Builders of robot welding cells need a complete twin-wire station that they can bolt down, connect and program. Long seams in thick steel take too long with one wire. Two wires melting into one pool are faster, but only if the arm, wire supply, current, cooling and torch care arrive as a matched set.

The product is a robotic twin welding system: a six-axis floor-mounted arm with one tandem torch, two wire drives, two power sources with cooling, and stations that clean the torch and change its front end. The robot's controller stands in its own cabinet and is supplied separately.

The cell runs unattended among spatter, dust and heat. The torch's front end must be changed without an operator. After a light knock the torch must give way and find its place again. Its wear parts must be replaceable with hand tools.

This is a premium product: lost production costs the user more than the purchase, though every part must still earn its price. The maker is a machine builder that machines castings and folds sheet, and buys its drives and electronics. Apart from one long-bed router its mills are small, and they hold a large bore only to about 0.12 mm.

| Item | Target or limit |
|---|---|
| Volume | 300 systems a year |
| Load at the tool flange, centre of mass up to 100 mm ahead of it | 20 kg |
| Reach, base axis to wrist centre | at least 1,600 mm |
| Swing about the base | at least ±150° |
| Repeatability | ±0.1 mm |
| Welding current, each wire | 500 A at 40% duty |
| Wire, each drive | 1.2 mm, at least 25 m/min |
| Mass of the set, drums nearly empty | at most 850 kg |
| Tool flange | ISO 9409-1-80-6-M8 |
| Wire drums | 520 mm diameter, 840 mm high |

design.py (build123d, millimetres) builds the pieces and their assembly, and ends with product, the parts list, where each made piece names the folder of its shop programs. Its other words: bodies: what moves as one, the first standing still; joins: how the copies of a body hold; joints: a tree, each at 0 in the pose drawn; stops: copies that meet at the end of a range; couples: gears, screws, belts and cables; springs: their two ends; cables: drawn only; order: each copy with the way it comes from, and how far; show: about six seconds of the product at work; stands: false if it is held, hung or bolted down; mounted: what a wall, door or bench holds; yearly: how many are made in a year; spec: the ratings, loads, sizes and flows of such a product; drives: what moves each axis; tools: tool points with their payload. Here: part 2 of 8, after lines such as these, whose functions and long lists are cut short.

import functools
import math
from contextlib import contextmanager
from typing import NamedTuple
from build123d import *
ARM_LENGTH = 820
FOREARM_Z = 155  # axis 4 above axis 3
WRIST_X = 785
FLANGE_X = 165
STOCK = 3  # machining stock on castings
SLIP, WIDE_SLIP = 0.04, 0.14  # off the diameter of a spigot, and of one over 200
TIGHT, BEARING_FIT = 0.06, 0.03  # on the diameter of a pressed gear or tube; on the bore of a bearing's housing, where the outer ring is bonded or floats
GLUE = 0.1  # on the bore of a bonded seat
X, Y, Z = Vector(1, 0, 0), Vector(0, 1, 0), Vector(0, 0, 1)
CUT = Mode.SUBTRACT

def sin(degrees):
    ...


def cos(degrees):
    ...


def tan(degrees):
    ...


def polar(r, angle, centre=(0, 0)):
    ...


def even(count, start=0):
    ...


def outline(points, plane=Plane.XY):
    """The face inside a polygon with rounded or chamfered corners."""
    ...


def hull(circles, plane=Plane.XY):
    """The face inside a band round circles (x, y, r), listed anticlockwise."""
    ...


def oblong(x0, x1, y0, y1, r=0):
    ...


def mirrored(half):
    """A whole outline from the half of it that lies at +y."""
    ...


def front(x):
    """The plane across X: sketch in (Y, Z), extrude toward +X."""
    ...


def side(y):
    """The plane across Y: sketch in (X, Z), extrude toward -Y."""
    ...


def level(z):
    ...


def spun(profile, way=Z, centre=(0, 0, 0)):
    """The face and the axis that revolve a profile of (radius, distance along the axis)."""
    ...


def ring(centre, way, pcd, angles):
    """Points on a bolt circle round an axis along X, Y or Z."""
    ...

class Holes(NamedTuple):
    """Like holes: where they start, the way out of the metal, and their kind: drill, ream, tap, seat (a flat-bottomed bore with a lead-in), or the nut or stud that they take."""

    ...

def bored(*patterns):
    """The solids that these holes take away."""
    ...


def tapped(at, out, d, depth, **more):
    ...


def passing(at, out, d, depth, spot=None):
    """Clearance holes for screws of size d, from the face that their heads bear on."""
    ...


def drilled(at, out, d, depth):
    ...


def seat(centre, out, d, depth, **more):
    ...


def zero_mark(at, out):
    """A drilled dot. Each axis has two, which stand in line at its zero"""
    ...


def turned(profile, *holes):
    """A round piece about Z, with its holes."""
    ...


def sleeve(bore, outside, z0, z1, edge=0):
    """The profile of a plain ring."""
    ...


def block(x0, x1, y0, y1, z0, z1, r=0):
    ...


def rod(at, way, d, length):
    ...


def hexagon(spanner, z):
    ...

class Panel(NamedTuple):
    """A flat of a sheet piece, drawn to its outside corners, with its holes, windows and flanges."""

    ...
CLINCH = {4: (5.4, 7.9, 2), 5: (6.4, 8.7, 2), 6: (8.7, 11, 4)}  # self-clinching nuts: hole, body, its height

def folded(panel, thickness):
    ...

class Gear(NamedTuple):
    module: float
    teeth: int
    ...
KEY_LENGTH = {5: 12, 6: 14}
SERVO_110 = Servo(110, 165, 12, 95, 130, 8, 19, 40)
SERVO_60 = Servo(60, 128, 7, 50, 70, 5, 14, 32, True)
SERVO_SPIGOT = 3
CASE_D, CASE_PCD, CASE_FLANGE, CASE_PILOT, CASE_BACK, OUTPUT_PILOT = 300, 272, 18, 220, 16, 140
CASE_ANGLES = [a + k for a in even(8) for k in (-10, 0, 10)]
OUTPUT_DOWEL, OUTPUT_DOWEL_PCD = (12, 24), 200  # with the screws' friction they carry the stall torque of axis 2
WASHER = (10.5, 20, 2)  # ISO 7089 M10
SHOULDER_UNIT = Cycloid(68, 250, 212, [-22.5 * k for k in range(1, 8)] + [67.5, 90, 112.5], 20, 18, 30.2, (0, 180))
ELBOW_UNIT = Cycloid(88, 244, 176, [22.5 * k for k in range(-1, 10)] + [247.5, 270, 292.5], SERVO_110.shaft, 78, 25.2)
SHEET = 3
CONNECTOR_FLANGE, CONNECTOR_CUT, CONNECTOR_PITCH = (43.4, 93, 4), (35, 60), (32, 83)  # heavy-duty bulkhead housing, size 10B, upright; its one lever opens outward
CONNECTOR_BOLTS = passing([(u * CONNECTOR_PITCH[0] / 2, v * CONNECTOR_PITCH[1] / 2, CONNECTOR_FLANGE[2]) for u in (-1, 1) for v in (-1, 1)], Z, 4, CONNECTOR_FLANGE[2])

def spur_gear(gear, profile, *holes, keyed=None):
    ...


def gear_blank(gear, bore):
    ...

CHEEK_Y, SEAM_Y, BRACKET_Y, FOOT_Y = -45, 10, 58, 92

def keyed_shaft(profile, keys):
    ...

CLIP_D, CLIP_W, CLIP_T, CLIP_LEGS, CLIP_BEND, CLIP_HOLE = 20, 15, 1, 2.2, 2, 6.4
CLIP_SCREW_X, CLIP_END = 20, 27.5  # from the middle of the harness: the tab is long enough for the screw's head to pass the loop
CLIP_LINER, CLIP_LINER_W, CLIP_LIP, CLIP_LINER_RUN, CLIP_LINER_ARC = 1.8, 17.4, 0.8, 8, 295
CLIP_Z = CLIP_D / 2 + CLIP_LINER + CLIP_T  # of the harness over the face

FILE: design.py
@functools.cache
def make_p_clip_band():
    r, upper = CLIP_Z - CLIP_T / 2, CLIP_LEGS - CLIP_T / 2
    fall = math.degrees(math.asin((CLIP_Z - upper - CLIP_BEND) / (r + CLIP_BEND)))
    knee = (r + CLIP_BEND) * cos(fall)
    with BuildPart() as band:
        with BuildLine(Plane.XZ) as path:
            Line((CLIP_END, CLIP_T / 2), (0, CLIP_T / 2))
            CenterArc((0, CLIP_Z), r, -90, -270 - fall)
            CenterArc((knee, upper + CLIP_BEND), CLIP_BEND, 180 - fall, 90 + fall)
            Line((knee, upper), (CLIP_END, upper))
        with BuildSketch(Plane((CLIP_END, 0, CLIP_T / 2), Y, -X)):
            Rectangle(CLIP_W, CLIP_T)
        sweep(path=path.line)
        with Locations((CLIP_SCREW_X, 0)):
            Cylinder(CLIP_HOLE / 2, 4 * CLIP_LEGS, mode=CUT)
        fillet(band.edges().filter_by(Axis.Z).group_by(Axis.X)[-1], 0.4 * CLIP_W)
    return band.part


@functools.cache
def make_p_clip_liner():
    with BuildPart() as liner:
        with BuildSketch(Plane.YZ) as channel:  # its lips grip the band's edges
            with Locations((0, (CLIP_T + CLIP_LINER - CLIP_LIP) / 2)):
                Rectangle(CLIP_LINER_W, CLIP_T + CLIP_LINER + CLIP_LIP)
            with Locations((0, CLIP_T / 2)):
                Rectangle(CLIP_W + 0.1, CLIP_T + 0.1, mode=CUT)
            Rectangle(CLIP_W - 4, 2 * CLIP_T, mode=CUT)
        extrude(amount=CLIP_LINER_RUN)
        revolve(channel.sketch, Axis((0, 0, CLIP_Z), Y), CLIP_LINER_ARC)
        split(bisect_by=Plane.XY)  # the screw presses the lower lips flat
    return liner.part


# ---------------------------------------------------------------- lower arm: Z runs from the shoulder to the elbow
SHOULDER_FACE = SEAM_Y - SHOULDER_UNIT.face
ELBOW_SEAT = -54
ELBOW_FACE = ELBOW_SEAT - ELBOW_UNIT.face
BEAM = [(0, 88, -162), (140, 86, -162), (715, 63, -250), (ARM_LENGTH, 62, -250)]  # rows: along, half width, outer face
BEAM_T, BEAM_WALL, BEAM_CROWN = 88, 9, 2.5
ARM_FLANGE_R, ARM_FLANGE_Y, ARM_HUB_R, ARM_HUB_Y = 128, -74, 110, -196
ARM_WINDOWS = [(oblong(-53, 53, 78, 134, 14), -162), (oblong(-45, 45, ARM_LENGTH - 103, ARM_LENGTH - 66, 12), -250)]  # the driver's way to the inner screws
HARNESS_AT, ARM_CLIPS_AT = (290, 650), (595, 565)
HARNESS_WINDOWS = [oblong(-22, 22, z - 40, z + 40, 21) for z in HARNESS_AT]  # on the inner face
ARM_PAD = (423, 19)  # the accessory pad on the front face: along, half size
STRAP_AT, STRAP_SCREW_X = (185, 545), 36


def beam_at(z):
    """Half width and outer face of the beam there."""
    (z0, h0, y0), (z1, h1, y1) = next(pair for pair in zip(BEAM, BEAM[1:]) if z <= pair[1][0])
    t = (z - z0) / (z1 - z0)
    return h0 + t * (h1 - h0), y0 + t * (y1 - y0)


BEAM_OUT = Vector(0, BEAM[1][0] - BEAM[2][0], BEAM[2][2] - BEAM[1][2]).normalized()  # square to the cranked outer face
BEAM_FRONT = Vector(BEAM[2][0] - BEAM[1][0], 0, BEAM[1][1] - BEAM[2][1]).normalized()


def beam_half(h, y, wall):
    fall, h, y0, y1 = h * tan(BEAM_CROWN), h - wall, y + wall, y + BEAM_T - wall
    return [(0, y0), (h, y0 + fall, -7), (h, y1 - fall, 6), (0, y1)]


def beam(wall):
    with BuildPart() as part:
        halves = [beam_half(h, y, wall) for _, h, y in BEAM]
        loft([outline([*half, *((-p[0], *p[1:]) for p in half[2:0:-1])], level(row[0])) for half, row in zip(halves, BEAM)], ruled=True)
        for half, z, turn in ((halves[0], 0, Y), (halves[-1], ARM_LENGTH, -Y)):
            revolve(outline(half, level(z)), Axis((0, 0, z), turn), 180)
    return part.part


ARM_SHOULDER_SEAT = seat((0, SHOULDER_FACE, 0), Y, OUTPUT_PILOT, 7)
ARM_ELBOW_SEAT = seat((0, ELBOW_FACE, ARM_LENGTH), Y, OUTPUT_PILOT, 7)
ARM_SHOULDER_BOLTS = passing(ring((0, ARM_FLANGE_Y + 2, 0), Y, SHOULDER_UNIT.pcd, SHOULDER_UNIT.angles), -Y, 10, SHOULDER_FACE - ARM_FLANGE_Y - 2, (WASHER[1] + 1, 16))
ARM_SHOULDER_DOWELS = Holes(ring((0, SHOULDER_FACE, 0), Y, OUTPUT_DOWEL_PCD, SHOULDER_UNIT.dowels), Y, "ream", OUTPUT_DOWEL[0], 12)
ARM_ELBOW_BOLTS = passing(ring((0, ARM_HUB_Y + 4, ARM_LENGTH), Y, ELBOW_UNIT.pcd, ELBOW_UNIT.angles), -Y, 10, ELBOW_FACE - ARM_HUB_Y - 4, (18, 8))
CROWN_FALL = tan(BEAM_CROWN) * -BEAM_OUT.Y
CROWN_OUT = {s: (BEAM_OUT + X * s * CROWN_FALL).normalized() for s in (-1, 1)}  # square to the rear and the front half of that face
ARM_STRAP_THREADS = [tapped([Vector(s * STRAP_SCREW_X, beam_at(z)[1], z) - BEAM_OUT * STRAP_SCREW_X * CROWN_FALL for z in STRAP_AT], out, 6, BEAM_WALL + 1, through=True) for s, out in CROWN_OUT.items()]
ARM_STUD_THREADS = tapped([Vector(x, beam_at(z)[1] + x * tan(BEAM_CROWN), z) for z in (222, 624) for x in [beam_at(z)[0] - 18]], CROWN_OUT[1], 8, BEAM_WALL + 1, through=True)
ARM_CLIP_THREADS = tapped([Vector(-CLIP_SCREW_X, beam_at(z)[1] + BEAM_T, z) + BEAM_OUT * CLIP_SCREW_X * CROWN_FALL for z in ARM_CLIPS_AT], -CROWN_OUT[1], 6, BEAM_WALL + 1, through=True)  # on the inner face
ARM_DRAINS = drilled([Vector(0, beam_at(z)[1] - 1, z) for z in HARNESS_AT], -Y, 6.6, BEAM_WALL + 3)
ARM_PAD_AT = Vector(beam_at(ARM_PAD[0])[0], beam_at(ARM_PAD[0])[1] + 54, ARM_PAD[0])
ARM_PAD_THREAD = tapped([ARM_PAD_AT + BEAM_FRONT * 4], BEAM_FRONT, 8, BEAM_WALL + 4.5, through=True)
ARM_MARKS = [zero_mark(at, -X) for at in ((-ARM_FLANGE_R, SHOULDER_FACE - 6, 0), (-ARM_HUB_R, ELBOW_FACE - 6, ARM_LENGTH))]
ARM_HOLES = [*ARM_MARKS, ARM_SHOULDER_SEAT, ARM_ELBOW_SEAT, ARM_SHOULDER_BOLTS, ARM_SHOULDER_DOWELS, ARM_ELBOW_BOLTS, *ARM_STRAP_THREADS, ARM_STUD_THREADS, ARM_CLIP_THREADS, ARM_PAD_THREAD, ARM_DRAINS]


@functools.cache
def arm_hubs():
    with BuildPart() as hubs:
        revolve(*spun([(0, ARM_FLANGE_Y - 8), (84, ARM_FLANGE_Y - 3), (ARM_FLANGE_R, ARM_FLANGE_Y, 4), (ARM_FLANGE_R, SHOULDER_FACE + 8), (0, SHOULDER_FACE + 8)], Y))
        revolve(*spun([(0, ARM_HUB_Y - 3), (ARM_HUB_R, ARM_HUB_Y - 3, -5), (ARM_HUB_R, ELBOW_FACE + 8), (0, ELBOW_FACE + 8)], Y, (0, 0, ARM_LENGTH)))
        for y, z, out in ((SHOULDER_FACE + 2, 0, 1), (ELBOW_FACE + 2, ARM_LENGTH, 1), (ARM_HUB_Y + 1, ARM_LENGTH, -1)):  # draft from the parting
            extrude(outline([(x, y + out * high) for x, high in ((-130, 0), (0, 3), (130, 0), (130, 8), (-130, 8))], level(z)), 130, both=True, mode=CUT)
    return hubs.part


@functools.cache
def arm_blank():
    with BuildPart() as blank:
        add(beam(0))
        add(arm_hubs())
        pad = Plane(ARM_PAD_AT - BEAM_FRONT * 2, -BEAM_OUT - BEAM_FRONT * BEAM_FRONT.dot(-BEAM_OUT), BEAM_FRONT)
        extrude(outline(oblong(-ARM_PAD[1], ARM_PAD[1], -ARM_PAD[1], ARM_PAD[1], 3), pad), 6, taper=10)
    return blank.part


@functools.cache
def arm_room():
    with BuildPart() as room:
        add(beam(BEAM_WALL))
        add(arm_hubs(), mode=CUT)
        for window, y in ARM_WINDOWS:
            extrude(outline(window, side(y + 20)), 45)
        for window in HARNESS_WINDOWS:
            extrude(outline(window, side(beam_at(window[0][1] + 40)[1] + BEAM_T + 25)), 50)
        revolve(*spun(sleeve(0, OUTPUT_PILOT - 8, ARM_FLANGE_Y - 20, SHOULDER_FACE + 20), Y))
        revolve(*spun([(0, ARM_HUB_Y - 12), (44, ARM_HUB_Y - 12), (44, ARM_HUB_Y + 12), (OUTPUT_PILOT / 2 - 4, ARM_HUB_Y + 14, 8), (OUTPUT_PILOT / 2 - 4, ELBOW_FACE + 20), (0, ELBOW_FACE + 20)], Y, (0, 0, ARM_LENGTH)))
    return room.part


def make_lower_arm():
    with BuildPart() as arm:
        add(arm_blank())
        add(arm_room(), mode=CUT)
        split(bisect_by=side(SHOULDER_FACE))
        revolve(*spun(sleeve(0, 2 * ARM_HUB_R + 4, ELBOW_FACE, ELBOW_FACE + 8), Y, (0, 0, ARM_LENGTH)), mode=CUT)
        add(bored(*ARM_HOLES), mode=CUT)
    return arm.part


# ---------------------------------------------------------------- elbow housing: the origin is on axis 3, X runs along the forearm
AXIS_4 = (0, 0, FOREARM_Z)
ELBOW_PLATE_R, ELBOW_PLATE_Y, ELBOW_BOSS_R, ELBOW_MOTOR_Y, ELBOW_PAD_R = 156, -20, 111, 39, 74
NECK_END, NECK_END_R, ROLL_SEAT = 250, 85, 228
BELL_R, BELL_Z, BELL_FACE = 150, 138, 14
GEAR_CASE_X, GEAR_ROOM_X = -125, -98
ROLL_GEAR, ROLL_PINION = Gear(1.5, 42, 0, 16), Gear(1.5, 30, 0, 18)  # the pinion passes the motor's pilot
ROLL_MOTOR_Y = ROLL_GEAR.module * (ROLL_GEAR.teeth + ROLL_PINION.teeth) / 2
ROLL_BEARING = (35, 47, 7)  # 61807
ROLL_BEARING_FLOAT = 1  # the reducer locates the shaft, so this bearing's outer ring slides in its seat
LEG_Y, LEG_Z, SADDLE_X, SADDLE_BOLT = 150, 178, 215, (67, 228)
# Hollow strain wave reducer, size 32: flange, its thickness and bolt circle, body, depth, output face, its diameter and bolt circle
HOLLOW_D, HOLLOW_FLANGE, HOLLOW_PCD, HOLLOW_BODY, HOLLOW_DEPTH, HOLLOW_FACE, HOLLOW_OUT, HOLLOW_OUT_PCD = 147, 11, 132, 115, 32.5, 25, 97, 72
HOLLOW_END, HOLLOW_IN, HOLLOW_IN_PCD, HOLLOW_BORE = 39.5, 54, 45, 36
COVER_BOLTS, COVER_DOWELS = [(-43, 0), (-8, 43), (-8, -43), (ROLL_MOTOR_Y + 39, 0)], [(16, 42), (16, -42)]

ELBOW_CASE_SEAT = seat((0, ELBOW_SEAT, 0), -Y, CASE_PILOT, CASE_BACK + 1)
ELBOW_CASE_THREADS = tapped(ring((0, ELBOW_SEAT, 0), Y, CASE_PCD, CASE_ANGLES), -Y, 8, 15)
ELBOW_MOTOR_SEAT = seat((0, ELBOW_MOTOR_Y, 0), Y, SERVO_110.pilot, 20, through=True)
ELBOW_MOTOR_THREADS = tapped(ring((0, ELBOW_MOTOR_Y, 0), Y, SERVO_110.pcd, even(4, 45)), Y, 8, 15)
ELBOW_MOUTH = seat((NECK_END, 0, FOREARM_Z), X, HOLLOW_D + 2, NECK_END - ROLL_SEAT)
ELBOW_ROLL_SEAT = seat((ROLL_SEAT, 0, FOREARM_Z), X, HOLLOW_BODY, HOLLOW_DEPTH + 2.5)
ELBOW_ROLL_THREADS = tapped(ring((ROLL_SEAT, 0, FOREARM_Z), X, HOLLOW_PCD, even(12)), X, 5, 11)
ELBOW_GEAR_ROOM = seat((GEAR_CASE_X, 0, FOREARM_Z), -X, ROLL_GEAR.tip + 6, GEAR_ROOM_X - GEAR_CASE_X)
ELBOW_PINION_ROOM = seat((GEAR_CASE_X, ROLL_MOTOR_Y, FOREARM_Z), -X, ROLL_PINION.tip + 6, GEAR_ROOM_X - GEAR_CASE_X)
ELBOW_BEARING_SEAT = seat((GEAR_ROOM_X, 0, FOREARM_Z), -X, ROLL_BEARING[1] + BEARING_FIT, ROLL_BEARING[2] + ROLL_BEARING_FLOAT)
ELBOW_COVER_THREADS = tapped([Vector(GEAR_CASE_X, y, FOREARM_Z + z) for y, z in COVER_BOLTS], -X, 5, 11)
ELBOW_COVER_DOWELS = Holes([Vector(GEAR_CASE_X, y, FOREARM_Z + z) for y, z in COVER_DOWELS], -X, "ream", 5, 9)
ELBOW_LEG_THREADS = tapped([Vector(BELL_FACE + 2, s * LEG_Y, LEG_Z) for s in (-1, 1)], X, 8, 2 * BELL_FACE + 2, through=True, spot=(34, STOCK))
ELBOW_SADDLE_THREADS = tapped([Vector(SADDLE_X, s * SADDLE_BOLT[0], SADDLE_BOLT[1]) for s in (-1, 1)], X, 8, 17, spot=(18, STOCK))
ELBOW_PLUG = tapped([Vector(ELBOW_PLATE_R - 2, -37, -14)], X, 10, 10, pitch=1, spot=(18, 3))
ELBOW_GREASE_WAY = drilled([ELBOW_PLUG.at[0] - X * 11], X, 6, 50)
ELBOW_OUTLET_ANGLE = 202.5  # across the reducer from the inlet
ELBOW_OUTLET = tapped(ring((0, ELBOW_PLUG.at[0].Y, 0), Y, 2 * ELBOW_PLATE_R, [ELBOW_OUTLET_ANGLE]), Vector(cos(ELBOW_OUTLET_ANGLE), 0, sin(ELBOW_OUTLET_ANGLE)), 10, 12, pitch=1)
ELBOW_OUTLET_WAY = drilled([ELBOW_OUTLET.at[0] - ELBOW_OUTLET.out * 13], ELBOW_OUTLET.out, 6, 50)
ELBOW_CLIP_ANGLES, ELBOW_CLIP_Y = (175, 165), -44  # behind, on the rim between the reducer's screws
ELBOW_CLIP_THREADS = [tapped(ring((0, ELBOW_CLIP_Y, 0), Y, 2 * ELBOW_PLATE_R, [a]), Vector(cos(a), 0, sin(a)), 6, 11) for a in ELBOW_CLIP_ANGLES]
ELBOW_MARKS = [zero_mark((-ELBOW_PLATE_R, ELBOW_SEAT + 6, 0), -X), zero_mark((NECK_END - 5, NECK_END_R + 0.2, FOREARM_Z), Y)]
ELBOW_HOLES = [*ELBOW_MARKS, ELBOW_CASE_SEAT, ELBOW_CASE_THREADS, ELBOW_MOTOR_SEAT, ELBOW_MOTOR_THREADS, ELBOW_MOUTH, ELBOW_ROLL_SEAT, ELBOW_ROLL_THREADS, ELBOW_GEAR_ROOM, ELBOW_PINION_ROOM, ELBOW_BEARING_SEAT, ELBOW_COVER_THREADS, ELBOW_COVER_DOWELS, ELBOW_LEG_THREADS, ELBOW_SADDLE_THREADS, ELBOW_PLUG, ELBOW_GREASE_WAY, ELBOW_OUTLET, ELBOW_OUTLET_WAY, *ELBOW_CLIP_THREADS]


def gear_case(x, more=0):
    return hull([(0, FOREARM_Z, 51 + more), (ROLL_MOTOR_Y, FOREARM_Z, 47 + more)], front(x))


@functools.cache
def elbow_blank():
    with BuildPart() as bell:
        revolve(*spun([(0, -BELL_FACE), (BELL_R - 0.5, -BELL_FACE + 2, 3), (BELL_R, 0), (BELL_R - 0.5, BELL_FACE, 3), (BELL_R - 12, BELL_FACE + 1, 10), (100, 40, 60), (70, 100), (0, 100)], X, (0, 0, BELL_Z)))
        extrude(outline([(-20, 101), (0, 100), (110, 103), (110, 300), (-20, 300)], side(160)), 320, mode=Mode.INTERSECT)
    with BuildPart() as blank:
        revolve(*spun([(0, ELBOW_SEAT - STOCK), (ELBOW_PLATE_R, ELBOW_SEAT - STOCK + 0.01), (ELBOW_PLATE_R, ELBOW_PLATE_Y, 3), (ELBOW_BOSS_R + 2, ELBOW_PLATE_Y + 7, 5), (ELBOW_BOSS_R, 30, 5), (ELBOW_PAD_R, 36), (ELBOW_PAD_R, ELBOW_MOTOR_Y + STOCK), (0, ELBOW_MOTOR_Y + STOCK)], Y))
        revolve(*spun([(0, 0), (NECK_END_R + 4.4, 0), (NECK_END_R, NECK_END + STOCK), (0, NECK_END + STOCK)], X, AXIS_4))
        add(bell.part)
        loft([gear_case(0, 3), gear_case(GEAR_CASE_X - STOCK)], ruled=True)
        loft([outline(oblong(-93 + less, 35 - less, 38 + less, 152 - less, 5), front(x)) for x, less in ((0, 0), (168, 3))], ruled=True)  # the web under the neck
        loft([outline(oblong(-64 + less, 36 - less, 12 + less, 47 - less, 4), front(x)) for x, less in ((0, 0), (194, 3.4))], ruled=True)  # the lug under the web
        for s in (-1, 1):
            loft([hull([(s * SADDLE_BOLT[0], SADDLE_BOLT[1], r), (s * 50, 208, r + 4)], front(x)) for x, r in ((0, 12.4), (SADDLE_X - 1, 8.6))], ruled=True)
            revolve(*spun([(0, SADDLE_X - 4), (8.4, SADDLE_X - 4), (8, SADDLE_X + 2), (0, SADDLE_X + 2)], X, (0, s * SADDLE_BOLT[0], SADDLE_BOLT[1])))
            revolve(*spun([(0, -BELL_FACE), (14.5, -BELL_FACE), (15, 0), (14.5, BELL_FACE + 2 + STOCK), (0, BELL_FACE + 2 + STOCK)], X, (0, s * LEG_Y, LEG_Z)))
    return blank.part


@functools.cache
def elbow_room():
    """The grease room of axis 3 with the clearance round its reducer, and the hollow along axis 4"""
    with BuildPart() as chamber:
        revolve(*spun([(0, -78), (39, -78, 6), (41, -2), (74, 0, 6), (74, 182, 10), (0, 182)], X, AXIS_4))
        extrude(hull([(0, FOREARM_Z, 36), (ROLL_MOTOR_Y, FOREARM_Z, 33)], front(-78)), 84)
        revolve(*spun([(0, 1), (112, 1, 5), (112, 16, 5), (70, 56), (0, 56)], X, (0, 0, BELL_Z + 8)))
        split(bisect_by=level(112))
        extrude(outline(oblong(70, 154, 50, 125, 8), side(20)), 44)  # it hollows the web
        revolve(*spun([(0, -200), (172, -200), (172, -26), (124, -26, 8), (124, 200), (0, 200)], Y), mode=CUT)
    with BuildPart() as room:
        add(chamber.part)
        revolve(*spun([(0, GEAR_CASE_X - 25), (20.5, GEAR_CASE_X - 25), (20.5, -84), (24, -80), (24, 150), (HOLLOW_BODY / 2 - STOCK, 175), (HOLLOW_BODY / 2 - STOCK, ROLL_SEAT + STOCK), (HOLLOW_D / 2 - 2, ROLL_SEAT + STOCK), (HOLLOW_D / 2 - 2, NECK_END + 25), (0, NECK_END + 25)], X, AXIS_4))
        revolve(*spun([(0, -170), (ELBOW_PLATE_R + 2, -170), (ELBOW_PLATE_R + 2, ELBOW_SEAT - STOCK + 0.5), (CASE_PILOT / 2 - STOCK, ELBOW_SEAT - STOCK + 0.5), (CASE_PILOT / 2 - STOCK, -40), (96, -40), (96, 18, 10), (SERVO_110.pilot / 2 - STOCK, 20), (SERVO_110.pilot / 2 - STOCK, ELBOW_MOTOR_Y + STOCK - 0.5), (ELBOW_PAD_R + 1, ELBOW_MOTOR_Y + STOCK - 0.5), (ELBOW_PAD_R + 1, 70), (0, 70)], Y))
    return room.part


def make_elbow_housing():
    with BuildPart() as housing:
        add(elbow_blank())
        add(elbow_room(), mode=CUT)
        split(bisect_by=front(NECK_END), keep=Keep.BOTTOM)
        revolve(*spun(sleeve(0, 2 * ELBOW_PLATE_R + 1, ELBOW_SEAT - STOCK, ELBOW_SEAT), Y), mode=CUT)
        revolve(*spun(sleeve(0, 2 * ELBOW_PAD_R + 1, ELBOW_MOTOR_Y, ELBOW_MOTOR_Y + STOCK), Y), mode=CUT)
        extrude(gear_case(GEAR_CASE_X, 1), -STOCK, mode=CUT)
        for pattern in ELBOW_HOLES:
            add(bored(pattern), mode=CUT)
    return housing.part


# The drive of axis 4. The cover's z runs backward from the gear case.
COVER_T, ROLL_TUBE_D, ROLL_TUBE_SEAT, ROLL_SHAFT_BORE = 10, 25, 24, 28
GEAR_COVER_BOLTS = passing([(y, -z, COVER_T) for y, z in COVER_BOLTS], Z, 5, COVER_T)
GEAR_COVER_DOWELS = Holes([(y, -z, COVER_T) for y, z in COVER_DOWELS], Z, "ream", 5, COVER_T, True)
GEAR_COVER_MOTOR = seat((ROLL_MOTOR_Y, 0, COVER_T), Z, SERVO_60.pilot, COVER_T, through=True)
GEAR_COVER_THREADS = tapped(ring((ROLL_MOTOR_Y, 0, COVER_T), Z, SERVO_60.pcd, even(4, 45)), Z, 5, COVER_T, through=True)
GEAR_COVER_TUBE = seat((0, 0, COVER_T), Z, 38, COVER_T, through=True)  # shaft seal 25 x 38 x 7
GEAR_COVER_PLUGS = tapped(ring((0, 0, COVER_T), Z, 57, (110, 250)), Z, 10, COVER_T, through=True, pitch=1)  # inlet and outlet of the gears' grease
GEAR_COVER_HOLES = [GEAR_COVER_BOLTS, GEAR_COVER_DOWELS, GEAR_COVER_MOTOR, GEAR_COVER_THREADS, GEAR_COVER_TUBE, GEAR_COVER_PLUGS]
ROLL_SHAFT_LENGTH, ROLL_SHAFT_FLANGE = ROLL_SEAT - HOLLOW_END - (GEAR_ROOM_X - 19), 6
ROLL_SHAFT_SHOULDER, ROLL_SHAFT_PILOT = 19 + ROLL_BEARING[2], 5

ROLL_SHAFT = [
    (ROLL_SHAFT_BORE / 2, 0), (17 + TIGHT / 2, 0, -0.5), (17 + TIGHT / 2, ROLL_GEAR.z1), (17.505, ROLL_GEAR.z1), (17.505, ROLL_SHAFT_SHOULDER), (18.7, ROLL_SHAFT_SHOULDER), (18.7, ROLL_SHAFT_LENGTH - ROLL_SHAFT_FLANGE),
    (HOLLOW_IN / 2, ROLL_SHAFT_LENGTH - ROLL_SHAFT_FLANGE), (HOLLOW_IN / 2, ROLL_SHAFT_LENGTH, -0.5),
    ((HOLLOW_BORE - SLIP) / 2, ROLL_SHAFT_LENGTH), ((HOLLOW_BORE - SLIP) / 2, ROLL_SHAFT_LENGTH + ROLL_SHAFT_PILOT, -0.5), (ROLL_SHAFT_BORE / 2, ROLL_SHAFT_LENGTH + ROLL_SHAFT_PILOT),
]
ROLL_SHAFT_HOLES = passing(ring((0, 0, ROLL_SHAFT_LENGTH - ROLL_SHAFT_FLANGE), Z, HOLLOW_IN_PCD, even(6)), -Z, 4, ROLL_SHAFT_FLANGE)
ROLL_GEAR_BLANK = gear_blank(ROLL_GEAR, 34)
ROLL_PINION_BLANK = gear_blank(ROLL_PINION, SERVO_60.shaft + SLIP)


def make_gear_cover():
    with BuildPart() as cover:
        extrude(hull([(0, 0, 51), (ROLL_MOTOR_Y, 0, 47)]), COVER_T)
        add(bored(*GEAR_COVER_HOLES), mode=CUT)
    return cover.part


def make_roll_shaft():
    return turned(ROLL_SHAFT, ROLL_SHAFT_HOLES)


def make_roll_gear():
    return spur_gear(ROLL_GEAR, ROLL_GEAR_BLANK)


def make_roll_pinion():
    return spur_gear(ROLL_PINION, ROLL_PINION_BLANK, keyed=SERVO_60.shaft)


# ---------------------------------------------------------------- forearm: X runs along axis 4, from over the elbow
ROLL_FACE, FORK_ROOT = ROLL_SEAT + HOLLOW_FACE, 400
TUBE_R, TUBE_FLOOR, FORK_PCD, FORK_ANGLES = 60, 20, 105, [0, 45, 135, 180, 225, 315]
FOREARM_TUBE = [(ROLL_TUBE_SEAT / 2, ROLL_FACE, -0.2), (HOLLOW_OUT / 2, ROLL_FACE), (HOLLOW_OUT / 2, ROLL_FACE - 3, -0.5), (67, ROLL_FACE - 3), (67, ROLL_FACE + 5), (TUBE_R, ROLL_FACE + 17, 25), (TUBE_R, FORK_ROOT, -1), (45, FORK_ROOT, -1), (45, ROLL_FACE + TUBE_FLOOR), (ROLL_TUBE_SEAT / 2, ROLL_FACE + TUBE_FLOOR)]
TUBE_BOLTS = passing(ring((0, 0, ROLL_FACE + TUBE_FLOOR), Z, HOLLOW_OUT_PCD, even(12)), Z, 5, TUBE_FLOOR)
TUBE_THREADS = tapped(ring((0, 0, FORK_ROOT), Z, FORK_PCD, FORK_ANGLES), Z, 8, 18)
TUBE_DOWELS = Holes(ring((0, 0, FORK_ROOT), Z, FORK_PCD, (90, 270)), Z, "ream", 6, 11)
TUBE_MARK = zero_mark((67, 0, ROLL_FACE + 1), X)
ROLL_TUBE_Z, ROLL_TUBE_BORE = (GEAR_CASE_X - COVER_T - 4, ROLL_FACE + TUBE_FLOOR), 21
ROLL_TUBE = [  # lines the spinning shaft
    (ROLL_TUBE_BORE / 2, ROLL_TUBE_Z[0], -0.4), (ROLL_TUBE_D / 2, ROLL_TUBE_Z[0], -0.4), (ROLL_TUBE_D / 2, ROLL_FACE),
    ((ROLL_TUBE_SEAT + TIGHT) / 2, ROLL_FACE), ((ROLL_TUBE_SEAT + TIGHT) / 2, ROLL_TUBE_Z[1], -0.4), (ROLL_TUBE_BORE / 2, ROLL_TUBE_Z[1], -0.4),
]


def make_forearm_tube():
    return turned(FOREARM_TUBE, TUBE_BOLTS, TUBE_THREADS, TUBE_DOWELS, TUBE_MARK)


def make_roll_tube():
    return turned(ROLL_TUBE)


CHEEK_IN, CHEEK_OUT, FORK_R, BOX_END, BOX_H, FORK_WALL = 66, 82, 100, 635, 64, 8
WRIST_AT = (WRIST_X, 0, 0)
BELT_TEETH, BELT_PITCH, PULLEY_TEETH = {"bend": 110, "flange": 150}, 5, 30  # HTD 5M, 9 wide
MOTOR_X = {name: WRIST_X - (teeth - PULLEY_TEETH) * BELT_PITCH / 2 for name, teeth in BELT_TEETH.items()}
MOTOR_PLATE_T, MOTOR_PLATE_BOLTS = 5, [(x, z) for x in (-24, 24) for z in (-42, 42)]
# Flat strain wave reducer, size 32, for axes 5 and 6: flange, its thickness and bolt circle, pilots, output face, its diameter and bolt circle
FLAT_D, FLAT_FLANGE, FLAT_PCD, FLAT_PILOT, FLAT_BACK, FLAT_FACE, FLAT_OUT, FLAT_OUT_PCD = 128, 10, 114, 100, 8, 16, 84, 36
FLAT_DOWEL_PCD = 60  # two dowels carry the output's torque
BEND_SEAT = -78
TRUNNION_BEARING = (80, 100, 10)  # 61816
COVER_SCREWS = [(x, s * z) for x, z in ((410, 38), (620, 87), (680, 88), (763, 88), polar(88, 60, WRIST_AT), polar(88, 20, WRIST_AT)) for s in (-1, 1)]
LID_SCREWS = [(y, z) for y in (-40, 40) for z in (-56, 56)]


def fork_outline(root=FORK_ROOT, less=0):
    return [(root + less, 60 - less, 12), (500, 72 - less, 120), (600, FORK_R - less, 120), (WRIST_X + FORK_R - less, FORK_R - less, FORK_R - less - 1)]


def fork_side(s):
    """The holes in the outer face of one cheek: the near one (-1) takes the reducer, the far one the bearing."""
    face, name = s * CHEEK_OUT, "bend" if s < 0 else "flange"
    return [tapped([Vector(x, face, z) for x, z in COVER_SCREWS], Y * s, 6, 11), tapped([Vector(MOTOR_X[name] + x, face, z) for x, z in MOTOR_PLATE_BOLTS], Y * s, 5, 11)]


FORK_NEAR, FORK_FAR = fork_side(-1), fork_side(1)
FORK_RECESS = seat((WRIST_X, -CHEEK_OUT, 0), -Y, FLAT_D + 2, CHEEK_OUT + BEND_SEAT)
FORK_BORE = seat((WRIST_X, BEND_SEAT, 0), -Y, FLAT_PILOT, -BEND_SEAT - CHEEK_IN, through=True)
FORK_BEARING_SEAT = seat((WRIST_X, CHEEK_OUT, 0), Y, TRUNNION_BEARING[1] + GLUE, CHEEK_OUT - CHEEK_IN, through=True)  # the bearing is bonded where the wrist sets it
FORK_BEND_THREADS = tapped(ring((WRIST_X, BEND_SEAT, 0), Y, FLAT_PCD, even(12, 15)), -Y, 5, -BEND_SEAT - CHEEK_IN, through=True)
FORK_ROOT_WALL = 14
FORK_BOLTS = passing(ring((FORK_ROOT + FORK_ROOT_WALL, 0, 0), X, FORK_PCD, FORK_ANGLES), X, 8, FORK_ROOT_WALL)
FORK_DOWELS = Holes(ring((FORK_ROOT, 0, 0), X, FORK_PCD, (90, 270)), -X, "ream", 6, 10)
FORK_LID_THREADS = tapped([Vector(BOX_END, y, z) for y, z in LID_SCREWS], X, 5, 10)
FORK_MARK = zero_mark((WRIST_X - 9, -CHEEK_IN - 7, -FORK_R), -Z)
FORK_HOLES = [FORK_MARK, *FORK_NEAR, *FORK_FAR, FORK_RECESS, FORK_BORE, FORK_BEARING_SEAT, FORK_BEND_THREADS, FORK_BOLTS, FORK_DOWELS, FORK_LID_THREADS]


def fork_gap(x):
    """The section of the room between the cheeks."""
    return outline([(s * (CHEEK_IN + abs(z) * tan(1)), z) for s, z in ((1, 0), (1, 110), (-1, 110), (-1, 0), (-1, -110), (1, -110))], front(x))


@functools.cache
def fork_blank():
    root, wide = FORK_ROOT - 2, CHEEK_OUT + 2
    with BuildPart() as blank:
        extrude(outline([(root - 1.2, 0), *mirrored(fork_outline(root))][::-1], side(100)), 200)
        extrude(outline([(s * (wide + (110 - abs(z)) * tan(1)), z) for s, z in ((1, 0), (1, 110), (-1, 110), (-1, 0), (-1, -110), (1, -110))], front(root - 5)), 500, mode=Mode.INTERSECT)
        for s in (-1, 1):
            extrude(fork_gap(root - 5) & outline(oblong(-90, 90, s * BOX_H, s * 120), front(root - 5)), 500, dir=X, mode=CUT)
    return blank.part


@functools.cache
def fork_room():
    """The gap between the cheeks, the motors' room and its windows"""
    inside, high = CHEEK_IN - 3, BOX_H - FORK_WALL
    with BuildPart() as room:
        extrude(fork_gap(BOX_END) & outline(oblong(-90, 90, -BOX_H - 1, BOX_H + 1), front(BOX_END)), WRIST_X + FORK_R + 25 - BOX_END, dir=X)
        extrude(outline(oblong(-inside, inside, -high, high, 10), front(FORK_ROOT + FORK_ROOT_WALL)), BOX_END - 20 - FORK_ROOT - FORK_ROOT_WALL)
        extrude(outline(oblong(-inside + 1, inside - 1, -48, 48, 9), front(BOX_END - 21)), 22)
        extrude(outline(oblong(MOTOR_X["flange"] - 36, MOTOR_X["bend"] + 36, -34, 34, 6), side(CHEEK_OUT + 22)), 2 * CHEEK_OUT + 44)
        revolve(*spun(sleeve(0, FLAT_PILOT - 2 * STOCK, -CHEEK_OUT - 22, CHEEK_OUT + 22), Y, WRIST_AT))
        revolve(*spun(sleeve(0, 80, FORK_ROOT - 25, FORK_ROOT + 20), X))
    return room.part


def make_wrist_fork():
    with BuildPart() as fork:
        add(fork_blank())
        add(fork_room(), mode=CUT)
        extrude(outline(oblong(-CHEEK_OUT, CHEEK_OUT, -110, 110), front(FORK_ROOT)), 500, mode=Mode.INTERSECT)
        for pattern in FORK_HOLES:
            add(bored(pattern), mode=CUT)
    return fork.part


FORK_LID_HOLES = passing([(y, z, SHEET) for y, z in LID_SCREWS], Z, 5, SHEET)
FORK_LID = Panel(oblong(-CHEEK_IN + 2, CHEEK_IN - 2, -BOX_H + 1, BOX_H - 1, 4), [FORK_LID_HOLES])


def make_fork_lid():
    return folded(FORK_LID, SHEET)


MOTOR_PLATE_SLOTS = [oblong(x - 5, x + 5, z - 2.75, z + 2.75, 2.5) for x, z in MOTOR_PLATE_BOLTS]  # they tension the belt
MOTOR_PLATE_PILOT = drilled([(0, 0, MOTOR_PLATE_T)], Z, SERVO_60.pilot + 0.2, MOTOR_PLATE_T)
MOTOR_PLATE_THREADS = tapped(ring((0, 0, MOTOR_PLATE_T), Z, SERVO_60.pcd, even(4, 45)), Z, 5, MOTOR_PLATE_T, through=True)
MOTOR_PLATE = Panel(oblong(-33, 33, -49, 49, 6), [MOTOR_PLATE_PILOT, MOTOR_PLATE_THREADS], MOTOR_PLATE_SLOTS)


def make_motor_plate():
    return folded(MOTOR_PLATE, MOTOR_PLATE_T)


# Side covers: z = 0 is the joint face
GASKET_T, COVER_FLANGE, COVER_EAVE, COVER_TOP, COVER_WALL, COVER_STOCK = 1, 6, 30, 42, 4.5, 4
GASKET_SQUEEZED = 0.8
STRIP = oblong(552, 802, -11, 11, 2)
STRIP_T = 1
SIDE_COVER_HOLES = passing([(x, y, COVER_FLANGE) for x, y in COVER_SCREWS], Z, 6, COVER_FLANGE)
GASKET_HOLES = passing([(x, y, GASKET_T) for x, y in COVER_SCREWS], Z, 6, GASKET_T)
GASKET = Panel(mirrored(fork_outline()), [GASKET_HOLES], [mirrored([(FORK_ROOT + 22, 50, 8), (500, 61, 100), (600, 76, 100), (WRIST_X + 76, 76, 75)])])
NAME_STRIP = Panel([(x + (0.4 if x < 600 else -0.4), y * 0.96, r) for x, y, r in STRIP])


def cover_rows(wall):
    """Outlines of the raised part at its foot, eave and crown."""
    rows = ((-COVER_STOCK - wall, 402, 57, 69, 90, 88), (COVER_EAVE - wall / 2, 418, 54, 64, 82, 80), (COVER_TOP - 1.3 * wall, 450, 27, 28, 29, 29))
    faces = []
    for k, (z, root, tail, waist, belly, nose) in enumerate(rows):
        less, reach = wall * (k < 2), (88, 80, 54)[k]
        faces.append(outline(mirrored([(root + less, tail - less, 10), (500, waist - less, 100), (590, belly - less, 100), (WRIST_X + reach - less, nose - less, nose - less - 1)]), level(z)))
    return faces


@functools.cache
def cover_blank():
    with BuildPart() as blank:
        loft(cover_rows(0), ruled=True)
        for x, y in COVER_SCREWS:
            revolve(*spun([(0, COVER_FLANGE - 1), (9, COVER_FLANGE - 1), (18, COVER_TOP + 1), (0, COVER_TOP + 1)], Z, (x, y, 0)), mode=CUT)
        loft([outline(mirrored(fork_outline(less=less)), level(z)) for z, less in ((-COVER_STOCK, 0), (COVER_FLANGE, 0.4))], ruled=True)
        extrude(outline(STRIP, level(COVER_TOP - STRIP_T)), 2, taper=-10, mode=CUT)
    return blank.part


@functools.cache
def cover_room():
    with BuildPart() as room:
        loft(cover_rows(COVER_WALL), ruled=True)
        for x, y in COVER_SCREWS:
            revolve(*spun([(0, -10), (10, -10), (22, COVER_TOP), (0, COVER_TOP)], Z, (x, y, 0)), mode=CUT)
    return room.part


def make_side_cover():
    with BuildPart() as cover:
        add(cover_blank())
        add(cover_room(), mode=CUT)
        split(bisect_by=Plane.XY)
        add(bored(SIDE_COVER_HOLES), mode=CUT)
    return cover.part


def make_cover_gasket():
    return folded(GASKET, GASKET_T)


def make_name_strip():
    return folded(NAME_STRIP, STRIP_T)


# ---------------------------------------------------------------- wrist: the origin is its centre, X runs along axis 6
BEND_FACE, WRIST_FAR, BARREL_R, WRIST_DISC_R, WRIST_RING = BEND_SEAT + FLAT_FACE, 62, 56, 95, (104, 114)
TRUNNION_PILOT, TRUNNION_PCD = 60, 70
FLANGE_BEARING, FLANGE_BEARING_X = (20, 47, 14), 44  # 6204
WRIST_OUTPUT_SEAT = seat((0, BEND_FACE - 2, 0), -Y, FLAT_OUT, 2)
WRIST_BEND_BOLTS = passing(ring((0, BEND_FACE + 16, 0), Y, FLAT_OUT_PCD, even(8, 22.5)), Y, 6, 16, (11, 4))
WRIST_DOWELS = Holes(ring((0, BEND_FACE, 0), Y, FLAT_DOWEL_PCD, even(2)), -Y, "ream", 6, 10)
WRIST_TRUNNION_SEAT = seat((0, WRIST_FAR, 0), Y, TRUNNION_PILOT, 30, through=True)
WRIST_TRUNNION_THREADS = tapped(ring((0, WRIST_FAR, 0), Y, TRUNNION_PCD, even(8, 22.5)), Y, 4, 10)
WRIST_UNIT_SEAT = seat((WRIST_RING[1], 0, 0), X, FLAT_PILOT, FLAT_BACK + 1)
WRIST_UNIT_THREADS = tapped(ring((WRIST_RING[1], 0, 0), X, FLAT_PCD, even(12, 15)), X, 5, 9)
WRIST_BEARING_SEAT = seat((FLANGE_BEARING_X + FLANGE_BEARING[2] + 2, 0, 0), X, FLANGE_BEARING[1] + BEARING_FIT, FLANGE_BEARING[2] + 2, spot=(56, 3))
WRIST_GEAR_WAY = drilled([Vector(FLANGE_BEARING_X, 0, 0)], X, 44, 5)
WRIST_PLUGS = [tapped([Vector(-58, 0, 0)], -X, 10, 21, through=True, pitch=1), tapped([Vector(20, 0, -BARREL_R)], -Z, 10, 13, through=True, pitch=1)]  # inlet and outlet of the mitre gears' grease
WRIST_MARKS = [zero_mark((-9, BEND_FACE + 7, -WRIST_DISC_R + 0.2), -Z), zero_mark((WRIST_RING[1] - 5, FLAT_D / 2, 0), Y)]
WRIST_HOLES = [*WRIST_MARKS, WRIST_OUTPUT_SEAT, WRIST_BEND_BOLTS, WRIST_DOWELS, WRIST_TRUNNION_SEAT, WRIST_TRUNNION_THREADS, WRIST_UNIT_SEAT, WRIST_UNIT_THREADS, WRIST_BEARING_SEAT, WRIST_GEAR_WAY, *WRIST_PLUGS]


@functools.cache
def wrist_blank():
    with BuildPart() as disc:
        extrude(hull([(0, 0, WRIST_DISC_R), (72, 0, 36)], side(-40)), 30)
        extrude(outline([(-48, 0), (-50.5, 100), (-60, 100), (-62, 0), (-60, -100), (-50.5, -100)], front(-100)), 220, dir=X, mode=Mode.INTERSECT)
    with BuildPart() as blank:
        revolve(*spun([(0, -58), (BARREL_R, -46, 18), (BARREL_R, WRIST_RING[0] - 8, 3), (FLAT_D / 2, WRIST_RING[0] - 4), (FLAT_D / 2, WRIST_RING[1] + 2), (0, WRIST_RING[1] + 6)], X))
        revolve(*spun([(0, BEND_FACE - 7), (50, BEND_FACE - 4), (52, -30), (45, 0), (45, WRIST_FAR + 2), (0, WRIST_FAR + 5)], Y))
        add(disc.part)
    return blank.part


@functools.cache
def wrist_room():
    """The room of the mitre gears and of the reducer's input"""
    with BuildPart() as room:
        revolve(*spun([(0, -38), (44, -36, 14), (44, FLANGE_BEARING_X - 4, 6), (19, FLANGE_BEARING_X - 4), (19, 62), (45, 62, 6), (FLAT_PILOT / 2 - STOCK, 100), (FLAT_PILOT / 2 - STOCK, WRIST_RING[1] + 25), (0, WRIST_RING[1] + 25)], X))
        revolve(*spun([(0, -43), (33, -43, 2), (33, 30), (TRUNNION_PILOT / 2 - STOCK, 40), (TRUNNION_PILOT / 2 - STOCK, WRIST_FAR + 25), (0, WRIST_FAR + 25)], Y))
    return room.part


def make_wrist_body():
    with BuildPart() as body:
        add(wrist_blank())
        add(wrist_room(), mode=CUT)
        extrude(outline(oblong(-100, WRIST_RING[1], BEND_FACE - 2, FLAT_D / 2), level(-100)), 200, mode=Mode.INTERSECT)
        revolve(*spun(sleeve(0, 94, WRIST_FAR, WRIST_FAR + 6), Y), mode=CUT)
        for pattern in WRIST_HOLES:
            add(bored(pattern), mode=CUT)
    return body.part


# The trunnion carries the far side of the wrist and the cross shaft of axis 6
MITRE_MODULE, MITRE_TEETH, MITRE_FACE, MITRE_BACK, MITRE_HUB = 2, 20, 9, 36, 30
CROSS_BEARING, CROSS_BEARING_Z = (15, 28, 7), (42, 82)  # 6902
CROSS_BORE = (CROSS_BEARING[1] + BEARING_FIT) / 2
PULLEY_Y, PULLEY_HUB, PULLEY_FACE, PULLEY_FLANGE = 97, 6, 10.5, 1.25
TRUNNION_FLANGE = (80, 84)
TRUNNION = [
    (12, 39), (19, 39, -1), (19, 48), ((TRUNNION_PILOT - SLIP) / 2, 48, -1), ((TRUNNION_PILOT - SLIP) / 2, WRIST_FAR), (40.005, WRIST_FAR, -0.5), (40.005, TRUNNION_FLANGE[0]), (42, TRUNNION_FLANGE[0]), (42, TRUNNION_FLANGE[1], -0.5), (20, TRUNNION_FLANGE[1]), (20, 94, -1),
    (CROSS_BORE, 94, -0.5), (CROSS_BORE, 90.3), (14.7, 90.3), (14.7, 89), (CROSS_BORE, 89), (CROSS_BORE, CROSS_BEARING_Z[0]), (12, CROSS_BEARING_Z[0]),
]
TRUNNION_BOLTS = passing(ring((0, 0, TRUNNION_FLANGE[1]), Z, TRUNNION_PCD, even(8, 22.5)), Z, 4, TRUNNION_FLANGE[1] - WRIST_FAR)
CROSS_SHAFT = [(0, 15), (7.005, 15, -0.5), (7.005, MITRE_BACK), (7.505, MITRE_BACK, -0.2), (7.505, CROSS_BEARING_Z[0] + 7), (9, CROSS_BEARING_Z[0] + 7), (9, CROSS_BEARING_Z[1]), (7.505, CROSS_BEARING_Z[1]), (7.505, PULLEY_Y, -0.2), (7, PULLEY_Y), (7, 115, -0.5), (0, 115)]
MITRE_KEY_Z, PULLEY_KEY_Z = 27, CHEEK_OUT - SERVO_60.key_z
CROSS_KEYS = [(14, MITRE_KEY_Z), (14, PULLEY_KEY_Z)]


def make_trunnion():
    return turned(TRUNNION, TRUNNION_BOLTS)


def make_cross_shaft():
    return keyed_shaft(CROSS_SHAFT, CROSS_KEYS)


# Tool flange, ISO 9409-1-80-6-M8 inside a circle of 125; z runs along axis 6 from the wrist centre
FLANGE_R, FLANGE_FACE, ISO_PCD, ISO_PILOT = 72, WRIST_RING[1] + FLAT_FLANGE + FLAT_FACE, 80, 50
TOOL_FLANGE = [(10, FLANGE_FACE), (FLAT_OUT / 2, FLANGE_FACE), (FLAT_OUT / 2, FLANGE_FACE - 3, -0.5), (FLANGE_R - 8, FLANGE_FACE - 3), (FLANGE_R, FLANGE_FACE + 3), (FLANGE_R, FLANGE_X, -1.5), (ISO_PILOT / 2, FLANGE_X, -0.5), (ISO_PILOT / 2, FLANGE_X - 11), (10, FLANGE_X - 11)]
FLANGE_BOLTS = passing(ring((0, 0, FLANGE_X - 11), Z, FLAT_OUT_PCD, even(8, 22.5)), Z, 6, FLANGE_X - 11 - FLANGE_FACE)
FLANGE_DRIVE_DOWELS = Holes(ring((0, 0, FLANGE_FACE), Z, FLAT_DOWEL_PCD, even(2)), -Z, "ream", 6, 10)
FLANGE_MARK = zero_mark((FLANGE_R, 0, FLANGE_FACE + 8), X)
FLANGE_THREADS = tapped(ring((0, 0, FLANGE_X), Z, ISO_PCD, even(6, 30)), Z, 8, 14)
FLANGE_DOWEL = Holes(ring((0, 0, FLANGE_X), Z, ISO_PCD, [0]), Z, "ream", 8, 9)
FLANGE_RIM_THREADS = tapped(ring((0, 0, FLANGE_X), Z, 125, even(15)), Z, 6, 10)
FLANGE_HOLES = [FLANGE_BOLTS, FLANGE_THREADS, FLANGE_DOWEL, FLANGE_RIM_THREADS]


def make_tool_flange():
    return turned(TOOL_FLANGE, *FLANGE_HOLES, FLANGE_DRIVE_DOWELS, FLANGE_MARK)


# ---------------------------------------------------------------- bought: fasteners, bearings and seals
HEAD = {3: 5.5, 4: 7, 5: 8.5, 6: 10, 8: 13, 10: 16, 12: 18, 16: 24}  # ISO 4762; also the spanner size of ISO 4017 from M6
HEX_KEY = {3: 2.5, 4: 3, 5: 4, 6: 5, 8: 6, 10: 8, 12: 10, 16: 14}
BUTTON = {3: (5.7, 1.65, 2), 4: (7.6, 2.2, 2.5), 5: (9.5, 2.75, 3), 6: (10.5, 3.3, 4)}  # ISO 7380: head, height, key


def socketed(profile, key, top, depth):
    with BuildPart() as screw:
        revolve(*spun(profile))
        extrude(hexagon(key, top), -depth, mode=CUT)
    return screw.part


def shank(d, length):
    return [(0, -length), (d / 2, -length, -0.5), (d / 2, 0)]


@functools.cache
def cap_screw(d, length):
    return socketed([*shank(d, length), (HEAD[d] / 2, 0), (HEAD[d] / 2, d, -d / 10), (0, d)], HEX_KEY[d], d, 0.55 * d)


@functools.cache
def button_screw(d, length):
    head, height, key = BUTTON[d]
    return socketed([*shank(d, length), (head / 2, 0), (head / 2, 0.15 * height), (0.38 * head, 0.65 * height), (0.22 * head, height), (0, height)], key, height, 0.55 * height)


@functools.cache
def set_screw(d, length):
    return socketed([*shank(d, length), (0, 0)], d / 2, 0, 0.4 * length)


@functools.cache
def shoulder_screw(length):
    return socketed([(0, -11), (3, -11, -0.6), (3, -2.6), (2.3, -2.6), (2.3, 0), (4, 0, -0.2), (4, length), (6.5, length), (6.5, length + 5.5, -0.5), (0, length + 5.5)], 4, length + 5.5, 3.3)


@functools.cache
def hex_nut(d, spanner, height):
    with BuildPart() as nut:
        extrude(hexagon(spanner, 0), height)
        Hole(d / 2)
    return nut.part


@functools.cache
def clinch_nut(d):
    hole, body, height = CLINCH[d]
    return turned([(d / 2, -0.9), (hole / 2, -0.9), (hole / 2, 0), (body / 2, 0), (body / 2, height), (d / 2, height)])


@functools.cache
def clinch_stud(d, length):
    return turned([(0, 0), (d / 2, 0), (d / 2, length, -0.6), (0, length)])


RIVET_NUT_BODY, RIVET_NUT_HEAD, RIVET_NUT_THREAD = 5.9, (9, 1), (-5.5, -10)


@functools.cache
def make_rivet_nut():
    (head, high), (start, end) = RIVET_NUT_HEAD, RIVET_NUT_THREAD
    return turned([(2, end), (RIVET_NUT_BODY / 2, end, -0.4), (RIVET_NUT_BODY / 2, 0), (head / 2, 0), (head / 2, high), (2.35, high), (2.35, start), (2, start)])


GROMMETS = {16: (12, 2, 21, 18)}  # by hole: bore, panel, flange, tapered inner lip


@functools.cache
def grommet(hole):
    bore, panel, flange, barb = GROMMETS[hole]
    return turned([(bore / 2, -panel - 3, 0.4), (hole / 2 - 0.5, -panel - 3), (barb / 2, -panel - 0.5), (barb / 2, -panel), (hole / 2, -panel), (hole / 2, 0), (flange / 2, 0, 0.8), (flange / 2, 2, 0.8), (bore / 2, 2, 0.4)])


@functools.cache
def make_cable_bush():
    return turned([(4, -3), (7, -3, -0.4), (7, 0), (9, 0), (9, 2, 0.8), (4, 2)])


@functools.cache
def dowel(d, length):
    return turned(sleeve(0, d, 0, length, 0.1 * d))


@functools.cache
def bush(bore, outside, length):
    return turned(sleeve(bore, outside, *sorted((0, length))))


@functools.cache
def parallel_key(width):
    with BuildPart() as key:
        with BuildSketch():
            SlotOverall(KEY_LENGTH[width], width)
        extrude(amount=width)
    return key.part


def race(sizes):
    """The diameter at which the two rings of a ball bearing part."""
    return round(sizes[0] + 0.32 * (sizes[1] - sizes[0]), 1)


def inner_ring(sizes):
    return turned(sleeve(sizes[0], race(sizes), 0, sizes[2], 0.2))


def outer_ring(sizes):
    bore, outside, width = sizes
    return turned([(race(sizes) / 2 + 0.03, 0.3), (outside / 2 - 0.15 * (outside - bore), 0.3), (outside / 2 - 0.15 * (outside - bore), 0), (outside / 2, 0, -0.2), (outside / 2, width, -0.2), (outside / 2 - 0.15 * (outside - bore), width), (outside / 2 - 0.15 * (outside - bore), width - 0.3), (race(sizes) / 2 + 0.03, width - 0.3)])


def shaft_seal(shaft, outside, width):
    r, h = shaft / 2, (outside - shaft) / 2
    return turned([(r + a * h, b * width) for a, b in ((0.93, 0), (1, 0.1), (1, 0.9), (0.93, 1), (0.72, 1), (0.72, 0.28), (0.3, 0.28), (0.33, 0.95), (0.2, 0.95), (0, 0.72), (0.17, 0.28), (0.18, 0))])


@functools.cache
def o_ring(bore, cord):
    return Solid.make_torus((bore + cord) / 2, cord / 2)


def circlip(inside, outside, thickness):
    with BuildPart() as clip:
        revolve(*spun(sleeve(inside, outside, 0, thickness)))
        add(block(-2.5, 2.5, -outside, 0, 0, thickness), mode=CUT)
    return clip.part


@functools.cache
def make_grease_plug():
    return socketed([(0, -8), (5, -8, -0.7), (5, 0), (7, 0), (7, 3, -0.5), (0, 3)], 5, 3, 5)


def make_blind_plug():
    return socketed([*shank(12, 8), (8, 0), (8, 3, -0.5), (0, 3)], 6, 3, 5)


@functools.cache
def make_levelling_bolt():
    with BuildPart() as bolt:
        revolve(*spun([*shank(16, 40), (0, 0)]))
        extrude(hexagon(HEAD[16], 0), 10)
    return bolt.part


BUFFER_STUD = 14


@functools.cache
def make_stop_buffer():
    return turned([*shank(8, BUFFER_STUD), (12.5, 0), (12.5, 15, 3), (0, 15)])


@functools.cache
def make_standoff():
    with BuildPart() as post:
        extrude(hexagon(5.5, 0), STANDOFF)
        Hole(1.5)
    return post.part


@functools.cache
def panel_socket(thread, collar, height):
    """A keyed socket that screws into a panel on z = 0."""
    with BuildPart() as socket:
        revolve(*spun([*shank(thread, 12), (collar / 2, 0), (collar / 2, 4, -0.5), (thread / 2, 4), (thread / 2, height, -0.5), (thread / 2 - 3, height), (thread / 2 - 3, 6), (0, 6)]))
        add(block(thread / 2 - 4.5, thread / 2 - 2, -1, 1, 6, height - 1))
    return socket.part


def heavy_connector(s):
    """Housing and contact insert, with its locking lever toward +x (1) or -x (-1), and the coding pin that tells it from its neighbour."""
    (wide, high, thick), (u, v) = (size / 2 for size in CONNECTOR_FLANGE), (size / 2 - 0.5 for size in CONNECTOR_CUT)
    end, arm = 36.5, [(s * x, z, r) for x, z, r in ((-5, 9, 4), (20, 9, 4), (35, 26, 2), (35, 42, 2), (8, 42, 2), (8, 36, 0), (22, 34, 3), (14, 20, 3), (-5, 20, 4))]
    with BuildPart() as connector:
        add([block(-wide, wide, -high, high, 0, 2 * thick, 4), block(-wide, wide, -end, end, 0, 29, 5), block(-u, u, -v, v, -12, 0, 2)])
        add([block(-u - 1, u + 1, -33, 33, 12, 29, 3), *bored(CONNECTOR_BOLTS)], mode=CUT)
        add([block(-u + 3, u - 3, -24, 24, 12, 27, 1), rod((0, s * 29, 12), Z, 5, 15)])
        add([*(Solid.extrude(outline(arm, side(k * end)), (0, k * 1.2, 0)) for k in (-1, 1)), block(*sorted((s * 33, s * 35)), -end, end, 29, 39)])
    return connector.part


@functools.cache
def panel_gland(thread, bore, collar, height):
    """A fitting that leads a hose or conduit through a panel on z = 0."""
    return turned([(bore / 2, -12), (thread / 2, -12, -0.5), (thread / 2, 0), (collar / 2, 0), (collar / 2, 4, -0.5), (thread / 2, 4), (thread / 2, height, -0.5), (bore / 2, height)])


# ---------------------------------------------------------------- bought: motors and reducers, drawn without their teeth
SERVO_SOCKETS = ((0.66, 0.17), (0.9, 0.12))  # keyed, for power and encoder: place and half width, as shares of length and side


def servo_socket(size, k, out):
    """The point so far outside the mouth of a socket."""
    middle, wide = SERVO_SOCKETS[k]
    return (size.side / 2 + 6, wide * size.side + out, middle * size.length) if size.angled else (size.side / 2 + 12 + out, 0, middle * size.length)


def servo_rooms(size):
    """Bore of the case, and where stator, brake and encoder begin and end."""
    return 0.84 * size.side, [round(size.length * t) for t in (0.12, 0.58, 0.62, 0.8, 0.86, 0.96)]


@functools.cache
def servo_case(size):
    half, (bore, z) = size.side / 2, servo_rooms(size)
    notch = size.pcd / 2 * cos(45) - HEAD[size.screw] / 2 - 1
    with BuildPart() as case:
        extrude(outline(oblong(-half, half, -half, half, -0.06 * size.side)), z[3] + 3)
        add([Rot(0, 0, a) * block(notch, half + 9, notch, half + 9, size.flange, size.length, 4) for a in even(4)], mode=CUT)
        revolve(*spun([(0, -SERVO_SPIGOT), ((size.pilot - SLIP) / 2, -SERVO_SPIGOT, -0.5), ((size.pilot - SLIP) / 2, 0), (0.36 * size.side, 0), (0.36 * size.side, size.length, 4), (0, size.length)]))
        for k, (middle, wide) in enumerate(SERVO_SOCKETS):
            add(block(0.3 * size.side, half + 12, -wide * size.side, wide * size.side, middle * size.length - 9, middle * size.length + 9, 2))
            add(rod(servo_socket(size, k, -6), Y if size.angled else X, 10, 6), mode=CUT)
        way = size.shaft / 2 + 0.04
        revolve(*spun([(0, -SERVO_SPIGOT), (way, -SERVO_SPIGOT), (way, z[0]), (bore / 2, z[0]), (bore / 2, z[3]), (way, z[3]), (way, z[4]), (0.3 * size.side, z[4]), (0.3 * size.side, z[5]), (0, z[5])]), mode=CUT)
        add(bored(size.bolts), mode=CUT)
    return case.part


@functools.cache
def servo_stator(size):
    bore, z = servo_rooms(size)
    return turned(sleeve(0.5 * size.side, bore, z[0], z[1], 1))


@functools.cache
def servo_rotor(size):
    r, magnets, z = size.shaft / 2, 0.25 * size.side - 0.5, servo_rooms(size)[1]
    return keyed_shaft([(0, -size.reach), (r, -size.reach, -0.5), (r, z[0] + 0.1), (magnets, z[0] + 0.1), (magnets, z[2] - 0.1), (r, z[2] - 0.1), (r, z[5] - 2), (0, z[5] - 2)], [(size.shaft, size.key_z)])
